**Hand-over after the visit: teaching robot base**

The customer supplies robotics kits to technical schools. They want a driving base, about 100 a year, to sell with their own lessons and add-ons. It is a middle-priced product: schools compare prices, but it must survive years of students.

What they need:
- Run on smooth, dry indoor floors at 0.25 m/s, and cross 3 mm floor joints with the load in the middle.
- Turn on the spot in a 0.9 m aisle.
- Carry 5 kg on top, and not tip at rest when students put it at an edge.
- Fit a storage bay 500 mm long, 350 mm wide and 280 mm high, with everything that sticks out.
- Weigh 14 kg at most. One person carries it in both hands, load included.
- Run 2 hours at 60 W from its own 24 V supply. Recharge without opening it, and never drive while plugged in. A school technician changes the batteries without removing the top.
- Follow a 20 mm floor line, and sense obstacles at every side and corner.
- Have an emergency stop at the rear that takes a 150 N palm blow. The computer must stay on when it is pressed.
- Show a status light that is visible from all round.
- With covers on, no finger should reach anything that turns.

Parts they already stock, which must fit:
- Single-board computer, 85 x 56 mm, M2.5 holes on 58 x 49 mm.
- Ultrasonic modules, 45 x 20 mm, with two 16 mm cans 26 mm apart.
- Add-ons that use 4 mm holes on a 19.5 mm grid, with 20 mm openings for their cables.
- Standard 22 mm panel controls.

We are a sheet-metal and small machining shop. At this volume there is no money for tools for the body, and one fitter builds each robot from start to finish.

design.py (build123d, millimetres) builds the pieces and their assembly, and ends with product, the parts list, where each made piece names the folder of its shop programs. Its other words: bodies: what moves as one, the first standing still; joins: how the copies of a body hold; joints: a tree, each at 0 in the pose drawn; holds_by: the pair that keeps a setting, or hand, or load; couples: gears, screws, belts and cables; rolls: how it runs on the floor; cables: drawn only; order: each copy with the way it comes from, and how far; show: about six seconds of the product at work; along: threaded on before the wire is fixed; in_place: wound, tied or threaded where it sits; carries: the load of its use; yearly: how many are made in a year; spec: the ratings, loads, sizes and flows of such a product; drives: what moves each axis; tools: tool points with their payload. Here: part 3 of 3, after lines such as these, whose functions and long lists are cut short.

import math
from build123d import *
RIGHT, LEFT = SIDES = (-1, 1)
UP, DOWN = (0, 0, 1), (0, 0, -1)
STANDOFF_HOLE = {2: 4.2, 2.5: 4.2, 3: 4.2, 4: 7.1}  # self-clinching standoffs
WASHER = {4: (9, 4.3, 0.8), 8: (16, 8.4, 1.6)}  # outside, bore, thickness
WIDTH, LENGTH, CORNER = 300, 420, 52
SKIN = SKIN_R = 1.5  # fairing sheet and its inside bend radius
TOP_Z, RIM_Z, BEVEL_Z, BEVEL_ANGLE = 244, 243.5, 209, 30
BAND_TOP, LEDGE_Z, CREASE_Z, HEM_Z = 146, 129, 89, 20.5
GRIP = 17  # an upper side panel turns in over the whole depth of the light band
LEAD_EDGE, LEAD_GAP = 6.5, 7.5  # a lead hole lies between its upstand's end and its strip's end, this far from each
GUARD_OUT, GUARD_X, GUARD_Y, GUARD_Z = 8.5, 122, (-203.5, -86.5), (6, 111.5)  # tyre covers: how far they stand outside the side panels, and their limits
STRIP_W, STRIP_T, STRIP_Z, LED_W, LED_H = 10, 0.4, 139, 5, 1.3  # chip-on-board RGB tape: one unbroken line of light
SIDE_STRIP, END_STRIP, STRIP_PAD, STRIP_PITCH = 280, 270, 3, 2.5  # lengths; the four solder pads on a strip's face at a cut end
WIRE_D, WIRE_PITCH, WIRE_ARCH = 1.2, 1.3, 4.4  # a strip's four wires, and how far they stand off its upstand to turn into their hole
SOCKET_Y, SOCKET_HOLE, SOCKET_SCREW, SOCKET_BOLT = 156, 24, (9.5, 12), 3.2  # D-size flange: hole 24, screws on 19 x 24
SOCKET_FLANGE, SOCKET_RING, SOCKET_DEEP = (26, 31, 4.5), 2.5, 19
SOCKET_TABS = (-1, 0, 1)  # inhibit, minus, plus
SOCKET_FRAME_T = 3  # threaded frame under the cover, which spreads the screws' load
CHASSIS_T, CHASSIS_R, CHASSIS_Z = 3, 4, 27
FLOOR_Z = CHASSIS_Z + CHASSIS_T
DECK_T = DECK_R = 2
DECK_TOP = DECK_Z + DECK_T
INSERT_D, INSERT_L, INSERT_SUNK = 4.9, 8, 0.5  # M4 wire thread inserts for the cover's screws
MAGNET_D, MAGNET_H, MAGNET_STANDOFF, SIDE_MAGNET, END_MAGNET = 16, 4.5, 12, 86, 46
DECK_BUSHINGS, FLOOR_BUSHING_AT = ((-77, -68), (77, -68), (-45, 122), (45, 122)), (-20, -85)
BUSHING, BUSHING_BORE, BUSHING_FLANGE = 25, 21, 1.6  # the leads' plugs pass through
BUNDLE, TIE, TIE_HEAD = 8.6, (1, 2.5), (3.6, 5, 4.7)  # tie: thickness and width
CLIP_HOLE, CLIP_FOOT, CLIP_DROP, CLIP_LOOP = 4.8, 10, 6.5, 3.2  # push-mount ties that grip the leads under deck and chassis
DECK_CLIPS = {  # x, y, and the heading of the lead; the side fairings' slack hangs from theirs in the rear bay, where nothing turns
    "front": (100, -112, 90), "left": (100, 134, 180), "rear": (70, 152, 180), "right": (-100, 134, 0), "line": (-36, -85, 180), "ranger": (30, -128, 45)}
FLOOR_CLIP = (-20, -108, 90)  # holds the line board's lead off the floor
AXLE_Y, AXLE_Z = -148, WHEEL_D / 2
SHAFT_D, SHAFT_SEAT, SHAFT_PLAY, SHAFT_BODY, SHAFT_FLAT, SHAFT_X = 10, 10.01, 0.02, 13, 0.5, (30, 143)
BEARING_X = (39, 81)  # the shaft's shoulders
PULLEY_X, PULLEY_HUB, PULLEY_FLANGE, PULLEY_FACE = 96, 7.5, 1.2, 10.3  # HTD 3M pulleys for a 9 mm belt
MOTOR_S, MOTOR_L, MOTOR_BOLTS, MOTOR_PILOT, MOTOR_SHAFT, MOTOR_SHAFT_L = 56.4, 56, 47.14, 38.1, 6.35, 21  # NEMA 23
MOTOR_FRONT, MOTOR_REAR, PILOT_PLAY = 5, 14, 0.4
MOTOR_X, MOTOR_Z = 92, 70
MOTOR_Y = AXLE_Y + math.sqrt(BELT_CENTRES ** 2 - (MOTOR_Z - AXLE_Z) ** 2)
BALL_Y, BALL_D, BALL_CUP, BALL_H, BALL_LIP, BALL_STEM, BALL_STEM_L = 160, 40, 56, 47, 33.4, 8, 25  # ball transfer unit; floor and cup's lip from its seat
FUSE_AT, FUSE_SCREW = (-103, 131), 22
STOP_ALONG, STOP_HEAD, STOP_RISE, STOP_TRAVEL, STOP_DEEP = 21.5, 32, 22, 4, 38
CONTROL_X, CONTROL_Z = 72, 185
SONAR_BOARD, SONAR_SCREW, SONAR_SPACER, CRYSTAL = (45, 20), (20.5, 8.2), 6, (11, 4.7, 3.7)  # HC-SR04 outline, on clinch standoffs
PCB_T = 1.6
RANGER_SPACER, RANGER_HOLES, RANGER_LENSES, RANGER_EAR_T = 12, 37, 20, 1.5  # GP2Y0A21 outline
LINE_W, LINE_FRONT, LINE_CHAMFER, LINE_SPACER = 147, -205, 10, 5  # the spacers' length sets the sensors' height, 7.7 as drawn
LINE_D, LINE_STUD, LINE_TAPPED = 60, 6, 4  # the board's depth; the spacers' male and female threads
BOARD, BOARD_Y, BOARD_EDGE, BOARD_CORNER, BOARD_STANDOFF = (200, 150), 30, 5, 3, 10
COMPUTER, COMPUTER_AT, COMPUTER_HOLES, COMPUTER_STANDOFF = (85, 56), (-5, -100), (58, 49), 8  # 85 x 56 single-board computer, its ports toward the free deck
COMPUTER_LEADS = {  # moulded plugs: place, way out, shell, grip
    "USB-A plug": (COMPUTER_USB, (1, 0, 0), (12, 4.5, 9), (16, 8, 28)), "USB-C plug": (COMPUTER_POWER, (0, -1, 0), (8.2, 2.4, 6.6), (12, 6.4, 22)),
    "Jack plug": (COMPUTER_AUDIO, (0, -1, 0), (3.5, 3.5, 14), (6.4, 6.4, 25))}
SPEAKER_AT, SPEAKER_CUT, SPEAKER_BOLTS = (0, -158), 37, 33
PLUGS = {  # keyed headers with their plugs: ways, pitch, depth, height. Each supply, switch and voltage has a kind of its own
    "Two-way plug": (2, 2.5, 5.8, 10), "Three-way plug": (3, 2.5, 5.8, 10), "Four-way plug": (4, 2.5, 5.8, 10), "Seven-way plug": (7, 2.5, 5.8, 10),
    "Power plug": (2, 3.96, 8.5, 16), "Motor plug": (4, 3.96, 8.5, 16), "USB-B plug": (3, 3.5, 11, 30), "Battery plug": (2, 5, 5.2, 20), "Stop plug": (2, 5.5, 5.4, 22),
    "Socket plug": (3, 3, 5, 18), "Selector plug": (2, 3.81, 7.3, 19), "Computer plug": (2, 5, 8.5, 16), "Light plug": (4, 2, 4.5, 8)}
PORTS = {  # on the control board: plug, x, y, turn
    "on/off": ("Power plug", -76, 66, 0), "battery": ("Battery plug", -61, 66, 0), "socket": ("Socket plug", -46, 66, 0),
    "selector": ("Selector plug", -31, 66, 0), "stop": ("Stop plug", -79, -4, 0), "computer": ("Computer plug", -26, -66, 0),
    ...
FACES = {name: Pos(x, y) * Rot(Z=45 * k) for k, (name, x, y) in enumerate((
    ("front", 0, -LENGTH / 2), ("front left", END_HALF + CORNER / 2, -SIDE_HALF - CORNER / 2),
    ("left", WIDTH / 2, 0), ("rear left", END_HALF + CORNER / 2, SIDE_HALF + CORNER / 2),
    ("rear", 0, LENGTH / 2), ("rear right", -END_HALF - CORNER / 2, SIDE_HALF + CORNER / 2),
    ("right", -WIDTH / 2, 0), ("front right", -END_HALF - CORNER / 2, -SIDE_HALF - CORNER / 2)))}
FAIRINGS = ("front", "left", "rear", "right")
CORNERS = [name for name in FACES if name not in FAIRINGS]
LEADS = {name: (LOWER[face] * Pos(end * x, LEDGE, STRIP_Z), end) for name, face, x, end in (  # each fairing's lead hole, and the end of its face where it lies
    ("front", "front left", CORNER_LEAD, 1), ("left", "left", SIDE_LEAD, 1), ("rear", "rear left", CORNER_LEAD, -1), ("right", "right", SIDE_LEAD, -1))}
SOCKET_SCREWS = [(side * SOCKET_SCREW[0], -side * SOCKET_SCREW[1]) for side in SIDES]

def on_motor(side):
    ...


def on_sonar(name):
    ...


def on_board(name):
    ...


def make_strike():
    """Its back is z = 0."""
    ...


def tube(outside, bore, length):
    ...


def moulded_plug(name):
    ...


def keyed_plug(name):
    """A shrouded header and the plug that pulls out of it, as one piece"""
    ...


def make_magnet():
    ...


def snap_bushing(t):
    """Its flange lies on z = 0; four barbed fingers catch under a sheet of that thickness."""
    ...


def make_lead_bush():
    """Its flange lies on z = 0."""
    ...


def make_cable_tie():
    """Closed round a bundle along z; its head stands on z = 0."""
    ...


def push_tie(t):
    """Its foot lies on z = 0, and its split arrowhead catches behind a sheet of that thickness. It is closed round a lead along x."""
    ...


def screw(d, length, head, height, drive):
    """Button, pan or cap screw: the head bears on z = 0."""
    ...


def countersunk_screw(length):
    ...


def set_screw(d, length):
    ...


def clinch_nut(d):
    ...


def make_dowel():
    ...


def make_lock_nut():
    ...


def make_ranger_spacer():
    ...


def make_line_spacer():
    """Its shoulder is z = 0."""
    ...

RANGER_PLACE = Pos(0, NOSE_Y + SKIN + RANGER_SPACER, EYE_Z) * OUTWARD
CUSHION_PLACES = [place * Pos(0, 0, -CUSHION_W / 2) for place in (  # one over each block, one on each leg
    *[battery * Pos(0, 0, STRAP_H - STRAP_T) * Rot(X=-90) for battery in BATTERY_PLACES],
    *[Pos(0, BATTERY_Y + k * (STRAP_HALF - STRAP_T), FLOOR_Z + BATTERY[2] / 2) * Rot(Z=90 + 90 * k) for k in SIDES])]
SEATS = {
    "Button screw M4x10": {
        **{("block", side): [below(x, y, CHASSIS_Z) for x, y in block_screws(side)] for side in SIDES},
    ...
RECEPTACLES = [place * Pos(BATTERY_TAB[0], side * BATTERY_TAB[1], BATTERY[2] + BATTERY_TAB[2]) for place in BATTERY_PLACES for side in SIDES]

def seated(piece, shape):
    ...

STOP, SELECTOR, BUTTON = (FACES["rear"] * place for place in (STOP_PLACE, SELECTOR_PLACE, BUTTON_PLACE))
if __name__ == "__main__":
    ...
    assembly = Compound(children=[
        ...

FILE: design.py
        *seated("Seven-way plug", keyed_plug("Seven-way plug")),  # Seven-way plug
        *seated("Power plug", keyed_plug("Power plug")),  # Power plug
        *seated("Battery plug", keyed_plug("Battery plug")),  # Battery plug
        *seated("Stop plug", keyed_plug("Stop plug")),  # Stop plug
        *seated("Socket plug", keyed_plug("Socket plug")),  # Socket plug
        *seated("Selector plug", keyed_plug("Selector plug")),  # Selector plug
        *seated("Computer plug", keyed_plug("Computer plug")),  # Computer plug
        *seated("Light plug", keyed_plug("Light plug")),  # Light plug
        *seated("Motor plug", keyed_plug("Motor plug")),  # Motor plug
        *seated("USB-B plug", keyed_plug("USB-B plug")),  # USB-B plug
        *seated("USB-A plug", moulded_plug("USB-A plug")),  # USB-A plug
        *seated("USB-C plug", moulded_plug("USB-C plug")),  # USB-C plug
        *seated("Jack plug", moulded_plug("Jack plug")),  # Jack plug
        *seated("Magnet", make_magnet()),  # Magnet
        *seated("Strike", make_strike()),  # Strike
        *seated("Deck bushing", snap_bushing(DECK_T)),  # Deck bushing
        *seated("Floor bushing", snap_bushing(CHASSIS_T)),  # Floor bushing
        *seated("Lead bush", make_lead_bush()),  # Lead bush
        *seated("Cable tie", make_cable_tie()),  # Cable tie
        *seated("Deck clip", push_tie(DECK_T)),  # Deck clip
        *seated("Floor clip", push_tie(CHASSIS_T)),  # Floor clip
        *seated("Button screw M4x10", screw(4, 10, 7.6, 2.2, "button")),  # Button screw M4x10
        *seated("Button screw M4x16", screw(4, 16, 7.6, 2.2, "button")),  # Button screw M4x16
        *seated("Button screw M5x12", screw(5, 12, 9.5, 2.75, "button")),  # Button screw M5x12
        *seated("Button screw M2.5x6", screw(2.5, 6, 4.7, 1.4, "button")),  # Button screw M2.5x6
        *seated("Cap screw M4x12", screw(4, 12, 7, 4, "cap")),  # Cap screw M4x12
        *seated("Pan screw M3x6", screw(3, 6, 5.6, 2.4, "pan")),  # Pan screw M3x6
        *seated("Pan screw M3x10", screw(3, 10, 5.6, 2.4, "pan")),  # Pan screw M3x10
        *seated("Pan screw M3x5", screw(3, 5, 5.6, 2.4, "pan")),  # Pan screw M3x5
        *seated("Pan screw M2.5x6", screw(2.5, 6, 5, 2.1, "pan")),  # Pan screw M2.5x6
        *seated("Pan screw M2x5", screw(2, 5, 4, 1.6, "pan")),  # Pan screw M2x5
        *seated("Countersunk screw M3x8", countersunk_screw(8)),  # Countersunk screw M3x8
        *seated("Countersunk screw M3x16", countersunk_screw(16)),  # Countersunk screw M3x16
        *seated("Set screw M5x8", set_screw(5, 8)),  # Set screw M5x8
        *seated("Set screw M3x4", set_screw(3, 4)),  # Set screw M3x4
        *seated("Washer M4", tube(*WASHER[4])),  # Washer M4
        *seated("Washer M8", tube(*WASHER[8])),  # Washer M8
        *seated("Dowel 3x6", make_dowel()),  # Dowel 3x6
        *seated("Lock nut M8", make_lock_nut()),  # Lock nut M8
        *seated("Thread insert", tube(INSERT_D, 4, INSERT_L)),  # Thread insert
        *seated("Clinch nut M3", clinch_nut(3)),  # Clinch nut M3
        *seated("Clinch nut M4", clinch_nut(4)),  # Clinch nut M4
        *seated("Standoff M4x8", tube(STANDOFF_HOLE[4], 4, FLOOR_Z - HEM_Z - SKIN)),  # Standoff M4x8
        *seated("Standoff M3x10", tube(STANDOFF_HOLE[3], 3, BOARD_STANDOFF)),  # Standoff M3x10
        *seated("Standoff M2.5x8", tube(STANDOFF_HOLE[2.5], 2.5, COMPUTER_STANDOFF)),  # Standoff M2.5x8
        *seated("Standoff M3x12", tube(STANDOFF_HOLE[3], 3, MAGNET_STANDOFF)),  # Standoff M3x12
        *seated("Sonar spacer", tube(STANDOFF_HOLE[2], 2, SONAR_SPACER)),  # Sonar spacer
        *seated("Line spacer", make_line_spacer()),  # Line spacer
        *seated("Ranger spacer", make_ranger_spacer()),  # Ranger spacer
    ])


# ---------------------------------------------------------------- Product

def xyz(v):
    return [round(c, 3) for c in v]


def point(place, x=0, y=0, z=0):
    return (place * Pos(x, y, z)).position


def way(place, x=0, y=0, z=1):
    return xyz(point(place, x, y, z) - place.position)


def named(piece, *groups):
    """Copies of a small part in those seats, each with its place."""
    every = [(group, place) for group, places in SEATS[piece].items() for place in places]
    return [(f"{piece}-{k}", place) for k, (group, place) in enumerate(every, 1) if group in groups or not groups]


def names(piece, *groups):
    return [name for name, place in named(piece, *groups)]


def put(what, way, travel=40):
    return {"put": [what] if isinstance(what, str) else list(what), "from": list(way), "travel": travel}


def fit(piece, *groups, sense=1, travel=30):
    """Steps that put small parts in, one step for each direction."""
    ways = {}
    for name, place in named(piece, *groups):
        ways.setdefault(tuple(way(place, z=sense)), []).append(name)
    return [put(some, direction, travel) for direction, some in ways.items()]


def group(name, steps, way, travel):
    return [{"group": name, "steps": steps}, put("@" + name, way, travel)]


def numbers(piece, *some):
    return [f"{piece}-{k}" for k in some]


def lead(d, finish, *corners):
    """A cable through these corners, rounded at each."""
    corners = [Vector(*c) for c in corners]
    ways = [(b - a).normalized() for a, b in zip(corners, corners[1:])]
    through = [(corners[0], ways[0])]
    for corner, u, v in zip(corners[1:], ways, ways[1:]):
        cut = 3.4 * d * math.tan(math.radians(u.get_angle(v)) / 2)
        through += [(corner - u * cut, u), (corner + v * cut, v)] if cut > 0.01 else [(corner, u)]
    through.append((corners[-1], ways[-1]))
    return {"d": d, "finish": finish, "through": [["frame", xyz(p), xyz(u)] for p, u in through]}


def to_port(name, height, pin=0):
    """The last two corners of a cable: over its plug, and down into it."""
    top = point(on_board(name), pin * PLUGS[PORTS[name][0]][1] / 2, 0, PLUGS[PORTS[name][0]][3])
    return [(top.X, top.Y, height), top]


def up_through(k, dx, dy, low, high):
    """The points that take a cable up through a bushing of the middle chassis."""
    x, y = DECK_BUSHINGS[k]
    return [(x + dx, y + dy, z) for z in (low, DECK_TOP + BUSHING_FLANGE + TIE_HEAD[2] / 2, high)]


def sonar_lead(name, height):
    start = point(on_sonar(name), 0, 10, -PCB_T - 2.9)
    aside = []
    if name in CORNERS:  # round the column
        aside = [(math.copysign(120, start.X), math.copysign(138, start.Y), height)]
    elif name == "rear":  # under the stop button
        aside = [(40, 160, height)]
    return lead(3.2, "grey rubber", start, (start.X, start.Y, height), *aside, *to_port("sonar " + name, height))


def through_clip(piece, name, before, after):
    """The two corners between which a lead runs straight through its clip."""
    return [point(SEATS[piece][name][0], x, 0, CLIP_DROP) for x in (-before, after)]


def side_by_side(corners, offset):
    """The corners of a wire that keeps its place in a bundle round every bend."""
    ways = [(b - a).normalized() for a, b in zip(corners, corners[1:])]
    out = []
    for corner, u, v in zip(corners, ways[:1] + ways, ways + ways[-1:]):
        offset -= u * (offset.dot(u + v) / u.dot(u + v))
        out.append(corner + offset)
    return out


def light_leads(name, bushing, dx, dy, height, slack=0):
    """A strip's four wires arch from its pads into the bush beyond its end, and run on as a bundle. Slack lets a fairing be laid beside the robot."""
    place, end = LEADS[name]
    inside, (first, last) = point(place, 0, 9), through_clip("Deck clip", name, 13, 32 if slack else 26)
    loop = [Vector(p.X, p.Y, inside.Z - slack / 2) for p in (inside, first)] if slack else []
    over, top = to_port("light " + name, height)
    corners = [Vector(*c) for c in (point(place, 0, -WIRE_ARCH), inside, *loop, first, last, *up_through(bushing, dx, dy, 142, height), over, top + Vector(0, 0, 7))]
    wires = []
    for outer in SIDES:
        for level in SIDES:
            arch, *rest = side_by_side(corners, point(place, end * outer * WIRE_PITCH / 2, 0, level * WIRE_PITCH / 2) - place.position)
            pad = point(place, -end * (LEAD_GAP + STRIP_PAD / 2), -STRIP_T - WIRE_D / 2, level * (1 + outer / 2) * STRIP_PITCH)
            wires.append([pad, arch - Vector(way(place, 0, outer * WIRE_PITCH, 0)), *rest])
    wires.sort(key=lambda wire: wire[-1].dot(Vector(way(on_board("light " + name), 1, 0, 0))))
    return [lead(WIRE_D, "white plastic", *wire, to_port("light " + name, height, pin)[1]) for wire, pin in zip(wires, (-3, -1, 1, 3))]


RED, BLACK, GREY = "red plastic", "black plastic", "grey rubber"
TAB_ENDS = [point(place, 14) for place in RECEPTACLES]
FUSE_TABS = [(FUSE_AT[0], FUSE_AT[1] + k * 14, FLOOR_Z + 24) for k in SIDES]
STOP_ENTRY = 6 - STOP_DEEP
SLACK = 150  # in the leads of the cover and the side fairings
SOCKET_LOOP_Y = BOARD_Y + PORTS["socket"][2] - SLACK / 2
USB_END, POWER_END, AUDIO_END = (point(SEATS[plug]["computer"][0], z=grip[2]) for plug, (*_, grip) in COMPUTER_LEADS.items())
MOTOR_OUTLETS = {side: point(on_motor(side), MOTOR_S / 2 + 6, 0, MOTOR_REAR / 2 - MOTOR_L) for side in SIDES}
LINE_END = point(SEATS["Line plug"]["line"][0], 0, 7, 2.4)
RANGER_END = point(RANGER_PLACE, 0, 12.5, 1)

# Rails
#   BAT  24 V: two 12 V 7 Ah blocks in series, 10 A blade fuse, 1.5 mm2 wire to "battery"
#        The selector ties the cover's socket to it through a 3 A fuse and a clamp, with no diode: an automatic lead-acid charger of 29.4 V and 2 A sees the pack, and starts
#        The socket is a low-voltage twist-lock whose keys refuse mains plugs. The charger's plug bridges its third pole, inhibit, to minus, as on a wheelchair:
#        that holds the stop latch clear, so VM stays off while a plug is in, live or dead, wherever the selector stands
#   24V  BAT behind the on/off button, a 7.5 A fuse and the deep-discharge switch (off at 21.1 V, on at 23.8 V): converters, relay coils, auxiliary terminal, stop button
#   VM   24V behind the stop button's contact and a soft-start switch, 4 A: three TMC2160 drivers with eight MOSFETs each, 2.8 A rms and 4 A peak a phase
#        At full current a motor takes 1 A from the rail; the drivers lower it to half at light load and at rest
#   12V  converter, 2 A: four RGB strips, gate drivers, auxiliary terminal;  5V  converter, 2 A: sensors, amplifier, 3.3 V for the processor;  5V computer  converter, 3 A
# Loads and signals
#   Each stepper: its driver, "motor right" or "motor left", 4 x 0.5 mm2. The third driver serves the optional lift. No brakes or encoders: current holds, steps are counted
#   Stop button: its NC contact, on "stop", breaks VM itself and clears a latch; the computer stays on, and nothing moves until the processor arms the latch anew
#   Eight ultrasonic modules, fired one at a time: "sonar ...", 4 cores each;  line board: "line", 7 cores;  infrared ranger: "ranger", 3 cores
#   Light strips: three MOSFETs, "light ...", 4 cores each;  computer: "computer" and "usb";  its audio: "audio", amplifier, "speaker"
CABLES = [
    lead(2.8, RED, TAB_ENDS[1], TAB_ENDS[1] + Vector(11, 0, 0), TAB_ENDS[2] + Vector(11, 0, 0), TAB_ENDS[2]),
    lead(2.8, RED, TAB_ENDS[3], TAB_ENDS[3] + Vector(11, 0, 0), TAB_ENDS[3] + Vector(11, 15, 0), (TAB_ENDS[3].X + 11, 136, 110), (FUSE_AT[0], 136, 100), (*FUSE_TABS[0][:2], 80), FUSE_TABS[0]),
    lead(2.8, RED, FUSE_TABS[1], (*FUSE_TABS[1][:2], 138), (-62, FUSE_TABS[1][1], 138), *up_through(2, -2, 0, 138, 200), *to_port("battery", 200, -1)),
    lead(2.8, BLACK, TAB_ENDS[0], TAB_ENDS[0] + Vector(11, 0, 0), (TAB_ENDS[0].X + 11, 15, 140), *up_through(2, 2, 0, 140, 204), *to_port("battery", 204, 1)),
    *[lead(4.5, BLACK, MOTOR_OUTLETS[side], MOTOR_OUTLETS[side] + Vector(0, 0, 22), *up_through(side == LEFT, -1.75 * side, 1, 128, 212), *to_port("motor " + name, 212))
      for side, name in zip(SIDES, ("right", "left"))],
    *[lead(2.2, RED, point(BUTTON, 4.75 * k, 0, -37), point(BUTTON, 4.75 * k, 0, -52), (-CONTROL_X - 4.75 * k, 135, 202), *to_port("on/off", 202, -k)) for k in SIDES],
    *[lead(2.2, "yellow plastic", point(STOP, 15 * k, 0, STOP_ENTRY), point(STOP, 30 * k, 0, STOP_ENTRY), (-30 * k, 150, 214), *to_port("stop", 214, -k)) for k in SIDES],
    lead(2.2, "blue plastic", point(SELECTOR, 0, 15, STOP_ENTRY), point(SELECTOR, 0, 36, STOP_ENTRY), (50, 125, 221), *to_port("selector", 221, -1)),
    lead(2.2, "blue plastic", point(SELECTOR, 0, -15, STOP_ENTRY), point(SELECTOR, 0, -27, STOP_ENTRY), (64, 140, 158), (60, 132, 208), *to_port("selector", 208, 1)),
    *[lead(2.2, finish, (4 * k, SOCKET_Y - 7.4, TOP_Z - SOCKET_DEEP - 5), (4 * k, 138, TOP_Z - SOCKET_DEEP - 5), (4 * k, 122, 231), (4 * k, SOCKET_LOOP_Y - 3 * k, 231),
           (PORTS["socket"][1] - 3 * k, SOCKET_LOOP_Y - 3 * k, 231), *to_port("socket", 231, -2 * k)) for k, finish in zip(SOCKET_TABS, ("white plastic", BLACK, RED))],
    *[sonar_lead(name, 195 + 3 * (name in CORNERS)) for name in FACES],
    *light_leads("front", 1, 2.4, 1.2, 186), *light_leads("left", 3, 2, -2, 204, SLACK), *light_leads("rear", 3, -2, 2, 190), *light_leads("right", 2, 0, 3.3, 208, SLACK),
    lead(3.2, GREY, LINE_END, LINE_END + Vector(0, 11, 0), *through_clip("Floor clip", "line", 9, FLOOR_BUSHING_AT[1] - FLOOR_CLIP[1]),
         *through_clip("Deck clip", "line", FLOOR_BUSHING_AT[0] - DECK_CLIPS["line"][0], 14), *up_through(0, -1.9, -1.9, 140, 192), *to_port("line", 192)),
    lead(3.2, GREY, RANGER_END, RANGER_END + Vector(0, 0, 50), *through_clip("Deck clip", "ranger", 14, 14), *up_through(1, 1.3, -2.3, 136, 196), *to_port("ranger", 196)),
    lead(3.5, BLACK, USB_END, USB_END + Vector(14, 0, 0), USB_END + Vector(14, 0, 52), *to_port("usb", USB_END.Z + 52)),
    lead(3, BLACK, POWER_END, POWER_END + Vector(0, -12, 0), POWER_END + Vector(0, -12, 38), *to_port("computer", POWER_END.Z + 38)),
    lead(2.4, BLACK, AUDIO_END, AUDIO_END + Vector(0, -10, 0), AUDIO_END + Vector(0, -10, 26), *to_port("audio", AUDIO_END.Z + 26)),
    *[lead(1.2, finish, (SPEAKER_AT[0] + 3 * k, SPEAKER_AT[1] + 17.75, DECK_TOP - 9), (3 * k, -120 - 2 * k, DECK_TOP - 9),
           *up_through(1, -1.9 + 0.6 * k, -2.8 - 0.4 * k, 144 - k, 201 + k), *to_port("speaker", 201 + k, -k)) for k, finish in zip(SIDES, (BLACK, RED))],
]


def made(name, material, finish, **more):
    return {name: {"folder": name.lower().replace(" ", "_"), "material": material, "finish": finish, **more}}


def bought(name, what, material, finish, grams, **more):
    return {name: {"bought": what, "material": material, "finish": finish, "grams": grams, **more}}


def thread(male, d, pitch, start, end):
    return {"male": male, "d": d, "pitch": pitch, "from": list(start), "to": list(end)}


def hub_threads(d, pitch, at, inner, outer):
    return [thread(False, d, pitch, (inner, 0, at), (outer, 0, at)), thread(False, d, pitch, (0, inner, at), (0, outer, at))]


SHEET, PAINT, GLOW = "aluminium 5052-H32", "#5b5b5f paint", "#3c2cff plastic"
MOTOR = "NEMA stepper motor 23, 56 x 56, D shaft 6.35, 1.2 N m, 2.8 A"
BALL_UNIT = "ball castor with stem 40, M8 x 25, nylon ball, 50 kg"
STOP_UNIT = "emergency stop button 22 mm, 32 mm head, twist release, 1 NC, 10 A"
SELECTOR_UNIT = "panel selector switch 22 mm, 2 positions, maintained, 1 NO, 10 A"
BUTTON_UNIT = "panel push button 19 mm, latching, flush, 24 V 10 A"
SONAR_UNIT = "ultrasonic distance sensor module HC-SR04, 5 V 15 mA"
COMPUTER_UNIT = "single-board computer 85 x 56, 5 V 3 A"
PIECES = {
    **made("Lower chassis", SHEET, PAINT), **made("Middle chassis", SHEET, "aluminium"), **made("Cover", "acrylic", "#171717 plastic"),
    **made("Lower column", "aluminium 6063-T6", "aluminium"), **made("Upper column", "aluminium 6063-T6", "aluminium"),
    **made("Side upper panel", SHEET, PAINT), **made("Right lower panel", SHEET, PAINT), **made("Left lower panel", SHEET, PAINT),
    **made("Right tyre cover", SHEET, PAINT), **made("Left tyre cover", SHEET, PAINT), **made("Inner guard", SHEET, PAINT),
    **made("Front upper panel", SHEET, PAINT), **made("Front lower panel", SHEET, PAINT), **made("Rear upper panel", SHEET, PAINT), **made("Rear lower panel", SHEET, PAINT),
    **made("Side diffuser", "PC", GLOW), **made("End diffuser", "PC", GLOW), **made("Corner diffuser", "PC", GLOW),
    **made("Bearing block", "aluminium 6061-T6", "aluminium"), **made("Wheel shaft", "stainless steel 303", "stainless steel"),
    **made("Shaft collar", "aluminium 6061-T6", "aluminium"), **made("Wheel hub", "aluminium 6061-T6", "aluminium"), **made("Tyre", "rubber NR", "black rubber"),
    **made("Motor bracket", SHEET, PAINT), **made("Ball seat", SHEET, "aluminium"), **made("Ball collar", "aluminium 6061-T6", "aluminium"), **made("Strike", "free-cutting steel 11SMnPb30", "zinc steel"),
    **made("Battery strap", "ABS", "black plastic"), **made("Battery keeper", SHEET, "aluminium"), **made("Battery pad", "foam", "black foam"),
    **made("Strap cushion", "foam", "black foam"), **made("Control board", "FR4", "green"), **made("Line board", "FR4", "black"),
    **bought("Side light strip", "RGB COB LED strip 12 V 4 W, 810 chips a metre, 10 x 280, self-adhesive", "polyimide", GLOW, 4, flexible=True),
    **bought("End light strip", "RGB COB LED strip 12 V 4 W, 810 chips a metre, 10 x 270, self-adhesive", "polyimide", GLOW, 4, flexible=True),
    "Bearing outer ring": {"bought": "BEARING 6000"}, "Bearing inner ring": {"bought": "BEARING 6000"},
    **bought("Wheel pulley", "timing pulley HTD 3M, 40 teeth, 9 mm belt, bore 10", "aluminium 6061", "aluminium", 46, threads=hub_threads(5, 0.8, PULLEY_HUB / 2, SHAFT_D / 2, 14)),
    **bought("Motor pulley", "timing pulley HTD 3M, 20 teeth, 9 mm belt, bore 6.35", "aluminium 6061", "aluminium", 10.5, threads=hub_threads(3, 0.5, PULLEY_HUB / 2, MOTOR_SHAFT / 2, 7)),
    **bought("Belt", "timing belt round-tooth 3 mm, 9 wide, endless, 255 long, 85 teeth", "rubber", "black rubber", 5, flexible=True),
    **bought("Motor caps", MOTOR, "die-cast aluminium", "aluminium", 106), **bought("Motor stator", MOTOR, "laminated steel", "black paint", 390),
    **bought("Motor rotor", MOTOR, "steel", "ground steel", 204),
    **bought("Ball housing", BALL_UNIT, "zinc steel", "zinc steel", 342, threads=[thread(True, BALL_STEM, 1.25, (0, 0, 0), (0, 0, BALL_STEM_L))]),
    **bought("Ball", BALL_UNIT, "PA6", "natural white nylon", 38),
    **bought("Battery", "sealed lead-acid battery 12 V 7 Ah, 151 x 65 x 94", "ABS", "#2a2a2c plastic", 2100),
    **bought("Pull ribbon", "self-adhesive polyester pull ribbon 16 x 0.4", "PET", "yellow plastic", 2.5, flexible=True),
    **bought("Receptacle", "insulated push-on terminal 4.8 x 0.8, 15 A", "tinned brass", "blue plastic", 1),
    **bought("Fuse holder", "blade fuse holder with fuse 32 V 10 A", "PA6", "black plastic", 14),
    **bought("Supply socket", "low-voltage twist-lock DC socket, 3 poles, keyed against mains plugs, D-size flange, 50 V 20 A", "PA6", "#2d5b9a plastic", 14),
    **bought("Socket frame", "fixing frame for a D-size flange, two M3 threads", "zinc steel", "zinc steel", 8,
             threads=[thread(False, 3, 0.5, (x, y, 0), (x, y, SOCKET_FRAME_T)) for x, y in SOCKET_SCREWS]),
    **bought("Stop body", STOP_UNIT, "PA6", "red plastic", 12, threads=[thread(True, 22, 1.5, (0, 0, -12), (0, 0, 0))]),
    **bought("Stop head", STOP_UNIT, "PA6", "#d81e1e plastic", 10), **bought("Stop contacts", STOP_UNIT, "PA6", "grey plastic", 17),
    **bought("Selector body", SELECTOR_UNIT, "PA6", "black plastic", 12, threads=[thread(True, 22, 1.5, (0, 0, -12), (0, 0, 0))]),
    **bought("Selector handle", SELECTOR_UNIT, "PA6", "black plastic", 7), **bought("Selector contacts", SELECTOR_UNIT, "PA6", "grey plastic", 17),
    **bought("Ring nut M22", "panel ring nut M22 x 1.5", "PA6", "grey plastic", 2, threads=[thread(False, 22, 1.5, (0, 0, -SKIN), (0, 0, -SKIN - 4))]),
    **bought("Power button body", BUTTON_UNIT, "stainless steel 304", "stainless steel", 22, threads=[thread(True, 19, 1, (0, 0, -16), (0, 0, 0))]),
    **bought("Power button cap", BUTTON_UNIT, "stainless steel 304", "stainless steel", 3.6),
    **bought("Ring nut M19", "panel ring nut M19 x 1", "nickel brass", "nickel", 5, threads=[thread(False, 19, 1, (0, 0, -SKIN), (0, 0, -SKIN - 4))]),
    **bought("Computer board", COMPUTER_UNIT, "FR4", "#1e6b34 plastic", 18), **bought("Computer ports", COMPUTER_UNIT, "tinned steel", "tin", 28),
    **bought("Speaker", "loudspeaker with a square 40 mm frame, 8 ohm 3 W", "zinc steel", "black paint", 44),
    **bought("Infrared ranger", "infrared distance sensor GP2Y0A21, 10 to 80 cm, 5 V 30 mA", "ABS", "#2b2b2d plastic", 4),
    **bought("Sonar board", SONAR_UNIT, "FR4", "#1c4f9c plastic", 4.5), **bought("Sonar cans", SONAR_UNIT, "aluminium", "#c8c8d4 paint", 4),
    **bought("Sonar mesh", SONAR_UNIT, "stainless steel", "#8c8c90 paint", 0.2),
    **bought("Line sensor", "reflective optical sensor TCRT5000", "PC", "black plastic", 0.3),
    **bought("Line plug", "JST PH side-entry header with plug, 7-way, 2 A", "PA6", "black plastic", 1),
    **{name: {"bought": what, "material": "PA6", "finish": "white plastic", "grams": grams} for name, what, grams in (
        ("Two-way plug", "JST XH header with plug, 2-way, 3 A", 0.5), ("Three-way plug", "JST XH header with plug, 3-way, 3 A", 0.7),
        ("Four-way plug", "JST XH header with plug, 4-way, 3 A", 0.9), ("Seven-way plug", "JST XH header with plug, 7-way, 3 A", 1.4),
        ("Power plug", "JST VH header with plug, 2-way, 10 A", 1.6), ("Motor plug", "JST VH header with plug, 4-way, 10 A", 3),
        ("Battery plug", "XT30 upright header with plug, 2-way, 15 A", 2), ("Stop plug", "Mini-Fit Jr header with plug, 2-way, 9 A", 2),
        ("Socket plug", "Micro-Fit header with plug, 3-way, 5 A", 1.6), ("Selector plug", "pluggable terminal header with plug, 3.81 pitch, 2-way, 8 A", 2.4),
        ("Computer plug", "JST NV header with plug, 2-way, 10 A", 1.8), ("Light plug", "JST PH header with plug, 4-way, 2 A", 0.5))},
    **bought("USB-B plug", "USB-B upright socket with plug", "PVC", "black plastic", 9), **bought("USB-A plug", "USB plug, USB-A, moulded on its cable", "PVC", "black plastic", 5),
    **bought("USB-C plug", "USB plug, USB-C, moulded on its cable, 3 A", "PVC", "black plastic", 3), **bought("Jack plug", "jack plug 3.5 mm, moulded on its cable", "PVC", "black plastic", 3),
    **bought("Magnet", "countersunk pot magnet 16 x 4.5, 40 N", "neodymium in steel", "nickel", 6),
    **bought("Deck bushing", "nylon snap bushing with flexible leaves, for a 25 mm hole, bore 21, 2 mm panel", "PA6", "black plastic", 1.5, flexible=True),
    **bought("Floor bushing", "nylon snap bushing with flexible leaves, for a 25 mm hole, bore 21, 3 mm panel", "PA6", "black plastic", 1.6, flexible=True),
    **bought("Lead bush", "nylon shoulder bush, bore 4.3, shank 6, flange 9", "PA6", "natural white nylon", 0.08),
    **bought("Cable tie", "cable tie 2.5 x 100, nylon, 80 N", "PA6", "black plastic", 0.2, flexible=True),
    **bought("Deck clip", "releasable push-mount cable tie 2.5 x 100, for a 4.8 mm hole, 2 mm panel, nylon, 80 N", "PA6", "black plastic", 0.4, flexible=True),
    **bought("Floor clip", "releasable push-mount cable tie 2.5 x 100, for a 4.8 mm hole, 3 mm panel, nylon, 80 N", "PA6", "black plastic", 0.4, flexible=True),
    **bought("Sonar spacer", "self-clinching standoff M2 x 6, for a 4.2 hole", "steel", "zinc steel", 0.5, threads=[thread(False, 2, 0.4, (0, 0, 0), (0, 0, SONAR_SPACER))]),
    **bought("Line spacer", "round standoff M3 x 5, male-female, stud 6, outside 6, brass", "brass", "nickel", 1.3,
             threads=[thread(True, 3, 0.5, (0, 0, -LINE_STUD), (0, 0, 0)), thread(False, 3, 0.5, (0, 0, LINE_SPACER), (0, 0, LINE_SPACER - LINE_TAPPED))]),
    **bought("Ranger spacer", "hexagon standoff M2.5 x 12, female-female, 5 across flats, brass", "brass", "nickel", 1.8, threads=[thread(False, 2.5, 0.45, (0, 0, 0), (0, 0, RANGER_SPACER))]),
    **bought("Thread insert", "wire thread insert M4 x 0.7, 8 long", "stainless steel 304", "stainless steel", 0.3,
             threads=[thread(male, d, 0.7, (0, 0, 0), (0, 0, INSERT_L)) for male, d in ((True, INSERT_D), (False, 4))]),
    **{name: {"bought": f"{standard} {name.split()[-1]}", **({"finish": finish} if finish else {})} for name in SEATS for kind, standard, finish in (
        ("Button screw", "ISO7380", "blackened steel"), ("Cap screw", "ISO4762", None), ("Pan screw", "ISO7045", None), ("Countersunk screw", "ISO10642", None),
        ("Set screw", "ISO4026", None), ("Dowel", "ISO2338", None), ("Washer", "ISO7089", None), ("Lock nut", "ISO7040", None), ("Clinch nut", "CLINCH", None), ("Standoff", "STANDOFF", None)) if name.startswith(kind)},
    "Countersunk screw M3x16": {"bought": "ISO10642 M3x16", "finish": "zinc steel"},
}

PANELS = {"front": ("Front lower panel-1", "Front upper panel-1"), "rear": ("Rear lower panel-1", "Rear upper panel-1"),
          "right": ("Right lower panel-1", "Side upper panel-1"), "left": ("Left lower panel-1", "Side upper panel-2")}
STRIPS = {"front": "End light strip-1", "rear": "End light strip-2", "right": "Side light strip-1", "left": "Side light strip-2"}
GUARDS = {"front": {"Inner guard-1": RIGHT, "Inner guard-2": LEFT}, "rear": {}, "right": {"Right tyre cover-1": RIGHT}, "left": {"Left tyre cover-1": LEFT}}  # and the side each comes from
DIFFUSERS = {"front": {"front": "End diffuser-1", "front right": "Corner diffuser-1", "front left": "Corner diffuser-2"},
             "rear": {"rear": "End diffuser-2", "rear left": "Corner diffuser-3", "rear right": "Corner diffuser-4"},
             "right": {"right": "Side diffuser-1"}, "left": {"left": "Side diffuser-2"}}
DRIVES = ((RIGHT, "right", 1), (LEFT, "left", 2))
PRESSED = {"Lower chassis-1": [("Clinch nut M3", "chassis"), ("Clinch nut M4", "chassis"), ("Standoff M4x8", "chassis")],
           "Middle chassis-1": [("Clinch nut M3", "deck"), ("Standoff M3x10", "deck"), ("Standoff M2.5x8", "deck"), ("Standoff M3x12", "deck"), ("Sonar spacer", "deck")],
           "Front lower panel-1": [("Clinch nut M3", "lip")],
           **{f"Battery keeper-{n}": [("Clinch nut M4", ("keeper", side))] for side, name, n in DRIVES},
           **{f"Motor bracket-{n}": [("Clinch nut M4", ("bracket", side))] for side, name, n in DRIVES}}


def press_in(sheet):
    return [step for piece, seat in PRESSED[sheet] for step in fit(piece, seat, sense=1 if piece.startswith("Clinch nut") else -1, travel=12)]


def outward(name):
    return way(FACES[name], 0, -1, 0)


def drive_steps(side, name, n):
    out, inward = (side, 0, 0), (-side, 0, 0)
    inner, outer = ([f"Bearing inner ring-{k}", f"Bearing outer ring-{k}"] for k in (2 * n - 1, 2 * n))
    return [
        *group(f"{name} axle", [put(f"Wheel shaft-{n}", UP), put(inner, inward), put(outer, out, 80), put(f"Bearing block-{2 * n - 1}", inward), put(f"Bearing block-{2 * n}", out, 80),
                                *fit("Dowel 3x6", side),
                                put(f"Shaft collar-{n}", out, 70), put(f"Wheel pulley-{n}", out, 70), *fit("Set screw M5x8", ("pulley", side))], UP, 60),
        *fit("Button screw M4x10", ("block", side)),
        *group(f"{name} motor", [put(f"Motor bracket-{n}", UP), *press_in(f"Motor bracket-{n}"), put([f"Motor caps-{n}", f"Motor stator-{n}", f"Motor rotor-{n}"], inward),
                                 *fit("Cap screw M4x12", side, travel=65), put(f"Motor pulley-{n}", out), *fit("Set screw M3x4", side)], UP, 90),
        put(f"Belt-{n}", out, 45), *fit("Washer M4", ("bracket", side)), *fit("Button screw M4x10", ("bracket", side)),
        *group(f"{name} wheel", [put(f"Wheel hub-{n}", UP), put(f"Tyre-{n}", out)], out, 50), *fit("Set screw M5x8", ("hub", side))]


def keeper_steps(side, name, n):
    keeper = f"Battery keeper-{n}"
    return group(f"{name} keeper", [put(keeper, UP), *press_in(keeper), put(f"Battery pad-{n}", (-side, 0, 0))], (side, 0, 0), 60) + fit("Button screw M4x10", ("keeper", side))


def fairing_steps(name, *more):
    lower, upper = PANELS[name]
    return group(f"{name} fairing", [
        put(lower, UP), put(upper, outward(name)), *[put(guard, (side, 0, 0)) for guard, side in GUARDS[name].items()], *(press_in(lower) if lower in PRESSED else []), *fit("Lead bush", name), put(STRIPS[name], outward(name)),
        *[put(piece, outward(face)) for face, piece in DIFFUSERS[name].items()], *fit("Strike", name), *more], outward(name), 110) + fit("Button screw M4x10", name)


def sonar_steps(k, name):
    return [put([f"Sonar {part}-{k}" for part in ("board", "cans", "mesh")], outward(name), 25), *fit("Pan screw M2x5", name)]


def battery_steps(n):
    return group(f"battery {n}", [put(f"Battery-{n}", UP), put(f"Pull ribbon-{n}", (RIGHT, 0, 0), 130)], (RIGHT, 0, 0), 230)


def control_steps(place, front, nut, *contacts):
    return [put(front, way(place), 50), put(nut, way(place, z=-1), 45), *[put(block, way(place, z=-1)) for block in contacts]]


product = {
    "name": "Differential-drive teaching robot base",
    "yearly": 100,
    "pieces": PIECES,
    "bodies": {
        "frame": ["Lower chassis-1"],
        **{f"{name} wheel": [f"{piece}-{n}" for piece in ("Wheel shaft", "Shaft collar", "Wheel pulley", "Wheel hub", "Tyre")] + numbers("Bearing inner ring", 2 * n - 1, 2 * n)
           + names("Set screw M5x8", ("pulley", side), ("hub", side)) for side, name, n in DRIVES},
        **{f"{name} rotor": [f"Motor rotor-{n}", f"Motor pulley-{n}", *names("Set screw M3x4", side)] for side, name, n in DRIVES},
        "ball": ["Ball-1"], "stop": ["Stop head-1"], "selector": ["Selector handle-1"], "power": ["Power button cap-1"]},
    "joins": [
        *[[lower, upper, "weld"] for lower, upper in PANELS.values()],  # TIG, from inside, along the ears and tabs
        *[[guard, PANELS[name][0], "weld"] for name in GUARDS for guard in GUARDS[name]],  # TIG, on a template
        ["Ball collar-1", "Ball housing-1", "glue"],  # epoxy
        *[[part, sheet, "press"] for sheet, seats in PRESSED.items() for piece, seat in seats for part in names(piece, seat)],
        *[[piece, PANELS[name][0], "glue"] for name in FAIRINGS for piece in (STRIPS[name], *DIFFUSERS[name].values())],  # acrylic transfer tape
        *[[bush, PANELS[name][0], "glue"] for name in FAIRINGS for bush in names("Lead bush", name)],  # potted in neutral-cure silicone with its leads
        *[[strike, PANELS[name][1], "glue"] for name in FAIRINGS for strike in names("Strike", name)],  # epoxy, on a template that pilots in the transducers' holes
        *[[strike, magnet, "magnet"] for strike, magnet in zip(names("Strike"), names("Magnet"))],
        *[[f"Dowel 3x6-{k}", f"Bearing block-{k}", "press"] for k in range(1, 5)],
        *[[f"Bearing inner ring-{k}", f"Wheel shaft-{(k + 1) // 2}", "press"] for k in range(1, 5)],
        *[[f"Tyre-{n}", f"Wheel hub-{n}", "glue"] for n in (1, 2)],
        *[[f"Battery pad-{n}", f"Battery keeper-{n}", "glue"] for n in (1, 2)], *[[f"Pull ribbon-{n}", f"Battery-{n}", "glue"] for n in (1, 2)],
        *[[f"Strap cushion-{k}", "Battery strap-1", "glue"] for k in range(1, 5)],  # acrylic transfer tape
        *[[f"Receptacle-{k}", f"Battery-{(k + 1) // 2}", "press"] for k in range(1, 5)],  # sprung contacts, pulled off by hand
        *[[copy, "Control board-1", "solder"] for plug in PLUGS for copy in names(plug)],  # only the header is soldered; its plug pulls out
        *[[copy, "Line board-1", "solder"] for copy in names("Line sensor") + names("Line plug")],
        ["Computer ports-1", "Computer board-1", "solder"],
        *[[copy, "Middle chassis-1", "snap"] for copy in names("Deck bushing") + names("Deck clip")],
        *[[copy, "Lower chassis-1", "snap"] for copy in names("Floor bushing") + names("Floor clip")],
        *[[f"{plug}-1", "Computer ports-1", "press"] for plug in COMPUTER_LEADS]],  # sprung contacts, pulled out by hand
    "joints": [
        *[{"name": f"{name} wheel", "type": "hinge", "on": "frame", "moves": f"{name} wheel", "at": [side * BEARING_X[1], AXLE_Y, AXLE_Z], "axis": [1, 0, 0]} for side, name, n in DRIVES],
        *[{"name": f"{name} rotor", "type": "hinge", "on": "frame", "moves": f"{name} rotor", "at": [side * MOTOR_X, MOTOR_Y, MOTOR_Z], "axis": [1, 0, 0]} for side, name, n in DRIVES],
        # The ball rolls every way; this is its axis when the robot runs straight
        {"name": "ball", "type": "hinge", "on": "frame", "moves": "ball", "at": [0, BALL_Y, BALL_D / 2], "axis": [1, 0, 0]},
        {"name": "stop", "type": "slide", "on": "frame", "moves": "stop", "at": xyz(STOP.position), "axis": way(STOP, z=-1), "range": [0, STOP_TRAVEL], "holds_by": ["Stop body-1", "Stop head-1"]},
        {"name": "selector", "type": "hinge", "on": "frame", "moves": "selector", "at": xyz(SELECTOR.position), "axis": way(SELECTOR), "range": [-90, 0], "holds_by": ["Selector body-1", "Selector handle-1"]},
        {"name": "power", "type": "slide", "on": "frame", "moves": "power", "at": xyz(BUTTON.position), "axis": way(BUTTON, z=-1), "range": [0, 2.5], "holds_by": ["Power button body-1", "Power button cap-1"]}],
    "couples": [{"follows": f"{name} rotor", "drive": f"{name} wheel", "between": [f"Motor pulley-{n}", f"Wheel pulley-{n}"], "belt": f"Belt-{n}"} for side, name, n in DRIVES],
    # At the motors' full 2.8 A. Rated: half the holding torque; peak: 0.8 N m, under the pull-out torque; both through the belt, 2 to 1 at 95 %. 48 rpm is 0.25 m/s
    "drives": [{"joint": f"{name} wheel", "by": [f"Motor stator-{n}", f"Motor rotor-{n}"], "rated": 1.1, "peak": 1.5, "speed": 288, "brake": False} for side, name, n in DRIVES],
    "rolls": {"along": [0, -1, 0], "wheels": [["right wheel", "Tyre-1"], ["left wheel", "Tyre-2"], ["ball", "Ball-1"]]},
    "tools": [{"on": "Cover-1", "at": [0, 0, TOP_Z], "payload_kg": 5}],
    "carries": [{"on": ["Cover-1"], "newtons": 50}],
    "cables": CABLES,
    # Medium threadlocker on the set screws and on every screw of the drives, ball seat and columns; it would craze the cover and the strap,
    # whose screws have a nylon patch and take 0.3 N m: 13 MPa under a head
    "order": [
        put("Lower chassis-1", UP), *press_in("Lower chassis-1"), *fit("Floor bushing"), *fit("Floor clip"),

        put("Ball seat-1", UP), *fit("Button screw M4x10", "ball"), put(["Ball housing-1", "Ball-1"], DOWN, 60), *fit("Washer M8"), *fit("Lock nut M8"), put("Ball collar-1", DOWN),
        *[step for drive in DRIVES for step in drive_steps(*drive)],
        put("Fuse holder-1", UP), *fit("Pan screw M3x10", "fuse"),  # its fuse goes in last, when all is wired
        *group("strap", [put("Battery strap-1", UP), *[put(f"Strap cushion-{k}", way(place, 0, 1, 0)) for k, place in enumerate(CUSHION_PLACES, 1)]], UP, 110),
        *fit("Washer M4", "strap"), *fit("Button screw M4x10", "strap"),
        put(numbers("Lower column", 1, 2, 3, 4), UP, 110), *fit("Button screw M5x12", "floor"),
        # The batteries slide in and out at the right, under the strap, which stays; the right keeper's two screws face upward and clamp them
        *keeper_steps(*DRIVES[1]), *battery_steps(1), *battery_steps(2), *keeper_steps(*DRIVES[0]), put(numbers("Receptacle", 1, 2, 3, 4), (LEFT, 0, 0), 10),
        *group("deck", [
            put("Middle chassis-1", UP), *press_in("Middle chassis-1"), *fit("Deck bushing"), *fit("Deck clip"), *fit("Magnet"), *fit("Countersunk screw M3x8"),
            *[step for k, name in enumerate(FACES, 1) for step in sonar_steps(k, name)],
            put(numbers("Upper column", 1, 2, 3, 4), UP), *fit("Button screw M5x12", "upper"), *fit("Thread insert"),
            put("Speaker-1", UP), *fit("Pan screw M3x6", "speaker"),
            put(["Computer board-1", "Computer ports-1"], UP), *fit("Pan screw M2.5x6", "computer"),
            *group("control board", [put("Control board-1", UP), *[step for plug in PLUGS for step in fit(plug)]], UP, 100), *fit("Pan screw M3x6", "board"),
            *[step for plug in COMPUTER_LEADS for step in fit(plug, travel=16)]], UP, 60),
        *fit("Button screw M5x12", "deck"),
        *fairing_steps("front", *group("ranger", [put("Infrared ranger-1", UP), *fit("Ranger spacer"), *fit("Pan screw M2.5x6", "ranger")], (0, 1, 0), 40),
                       *fit("Button screw M2.5x6"), *fit("Line spacer"),
                       *group("line board", [put("Line board-1", DOWN), *fit("Line sensor"), *fit("Line plug")], DOWN, 30), *fit("Pan screw M3x5")),
        *fairing_steps("rear", *control_steps(STOP, ["Stop body-1", "Stop head-1"], "Ring nut M22-1", "Stop contacts-1"),
                       *control_steps(SELECTOR, ["Selector body-1", "Selector handle-1"], "Ring nut M22-2", "Selector contacts-1"),
                       *control_steps(BUTTON, ["Power button body-1", "Power button cap-1"], "Ring nut M19-1")),
        # The leads are drawn tight in their clips through the open sides; a side fairing's own while it lies beside the robot
        *fairing_steps("right"), *fairing_steps("left"), *[{"put": [tie], "in_place": "tied"} for tie in names("Cable tie")],
        *group("cover", [put("Cover-1", UP), put("Supply socket-1", UP), put("Socket frame-1", DOWN), *fit("Countersunk screw M3x16")], UP, 50), *fit("Button screw M4x16")],
    "show": [{"move": {"power": 2.5}, "seconds": 0.4}, {"light": True, "seconds": 0.6}, {"move": {"roll": 450}, "seconds": 2.5}, {"move": {"roll": 0}, "seconds": 2.5},
             {"move": {"stop": STOP_TRAVEL}, "seconds": 0.4}],
    "spec": {"grams": 11200, "size": [WIDTH + 2 * GUARD_OUT, None, None], "volts": 24, "watts": 60, "run_hours": 2, "loads": [
        {"on": "Rear upper panel-1", "newtons": 150, "way": way(STOP, z=-1), "at": xyz(point(STOP, 13))},  # a palm on the stop button
        {"on": "Side upper panel-1", "newtons": 85, "way": list(UP), "at": [(GRIP - WIDTH) / 2, 0, BAND_TOP]},  # carried by the returns over the light band, with payload
        *[{"joint": f"{name} wheel", "newton_metres": 1.5} for side, name, n in DRIVES]]},
}
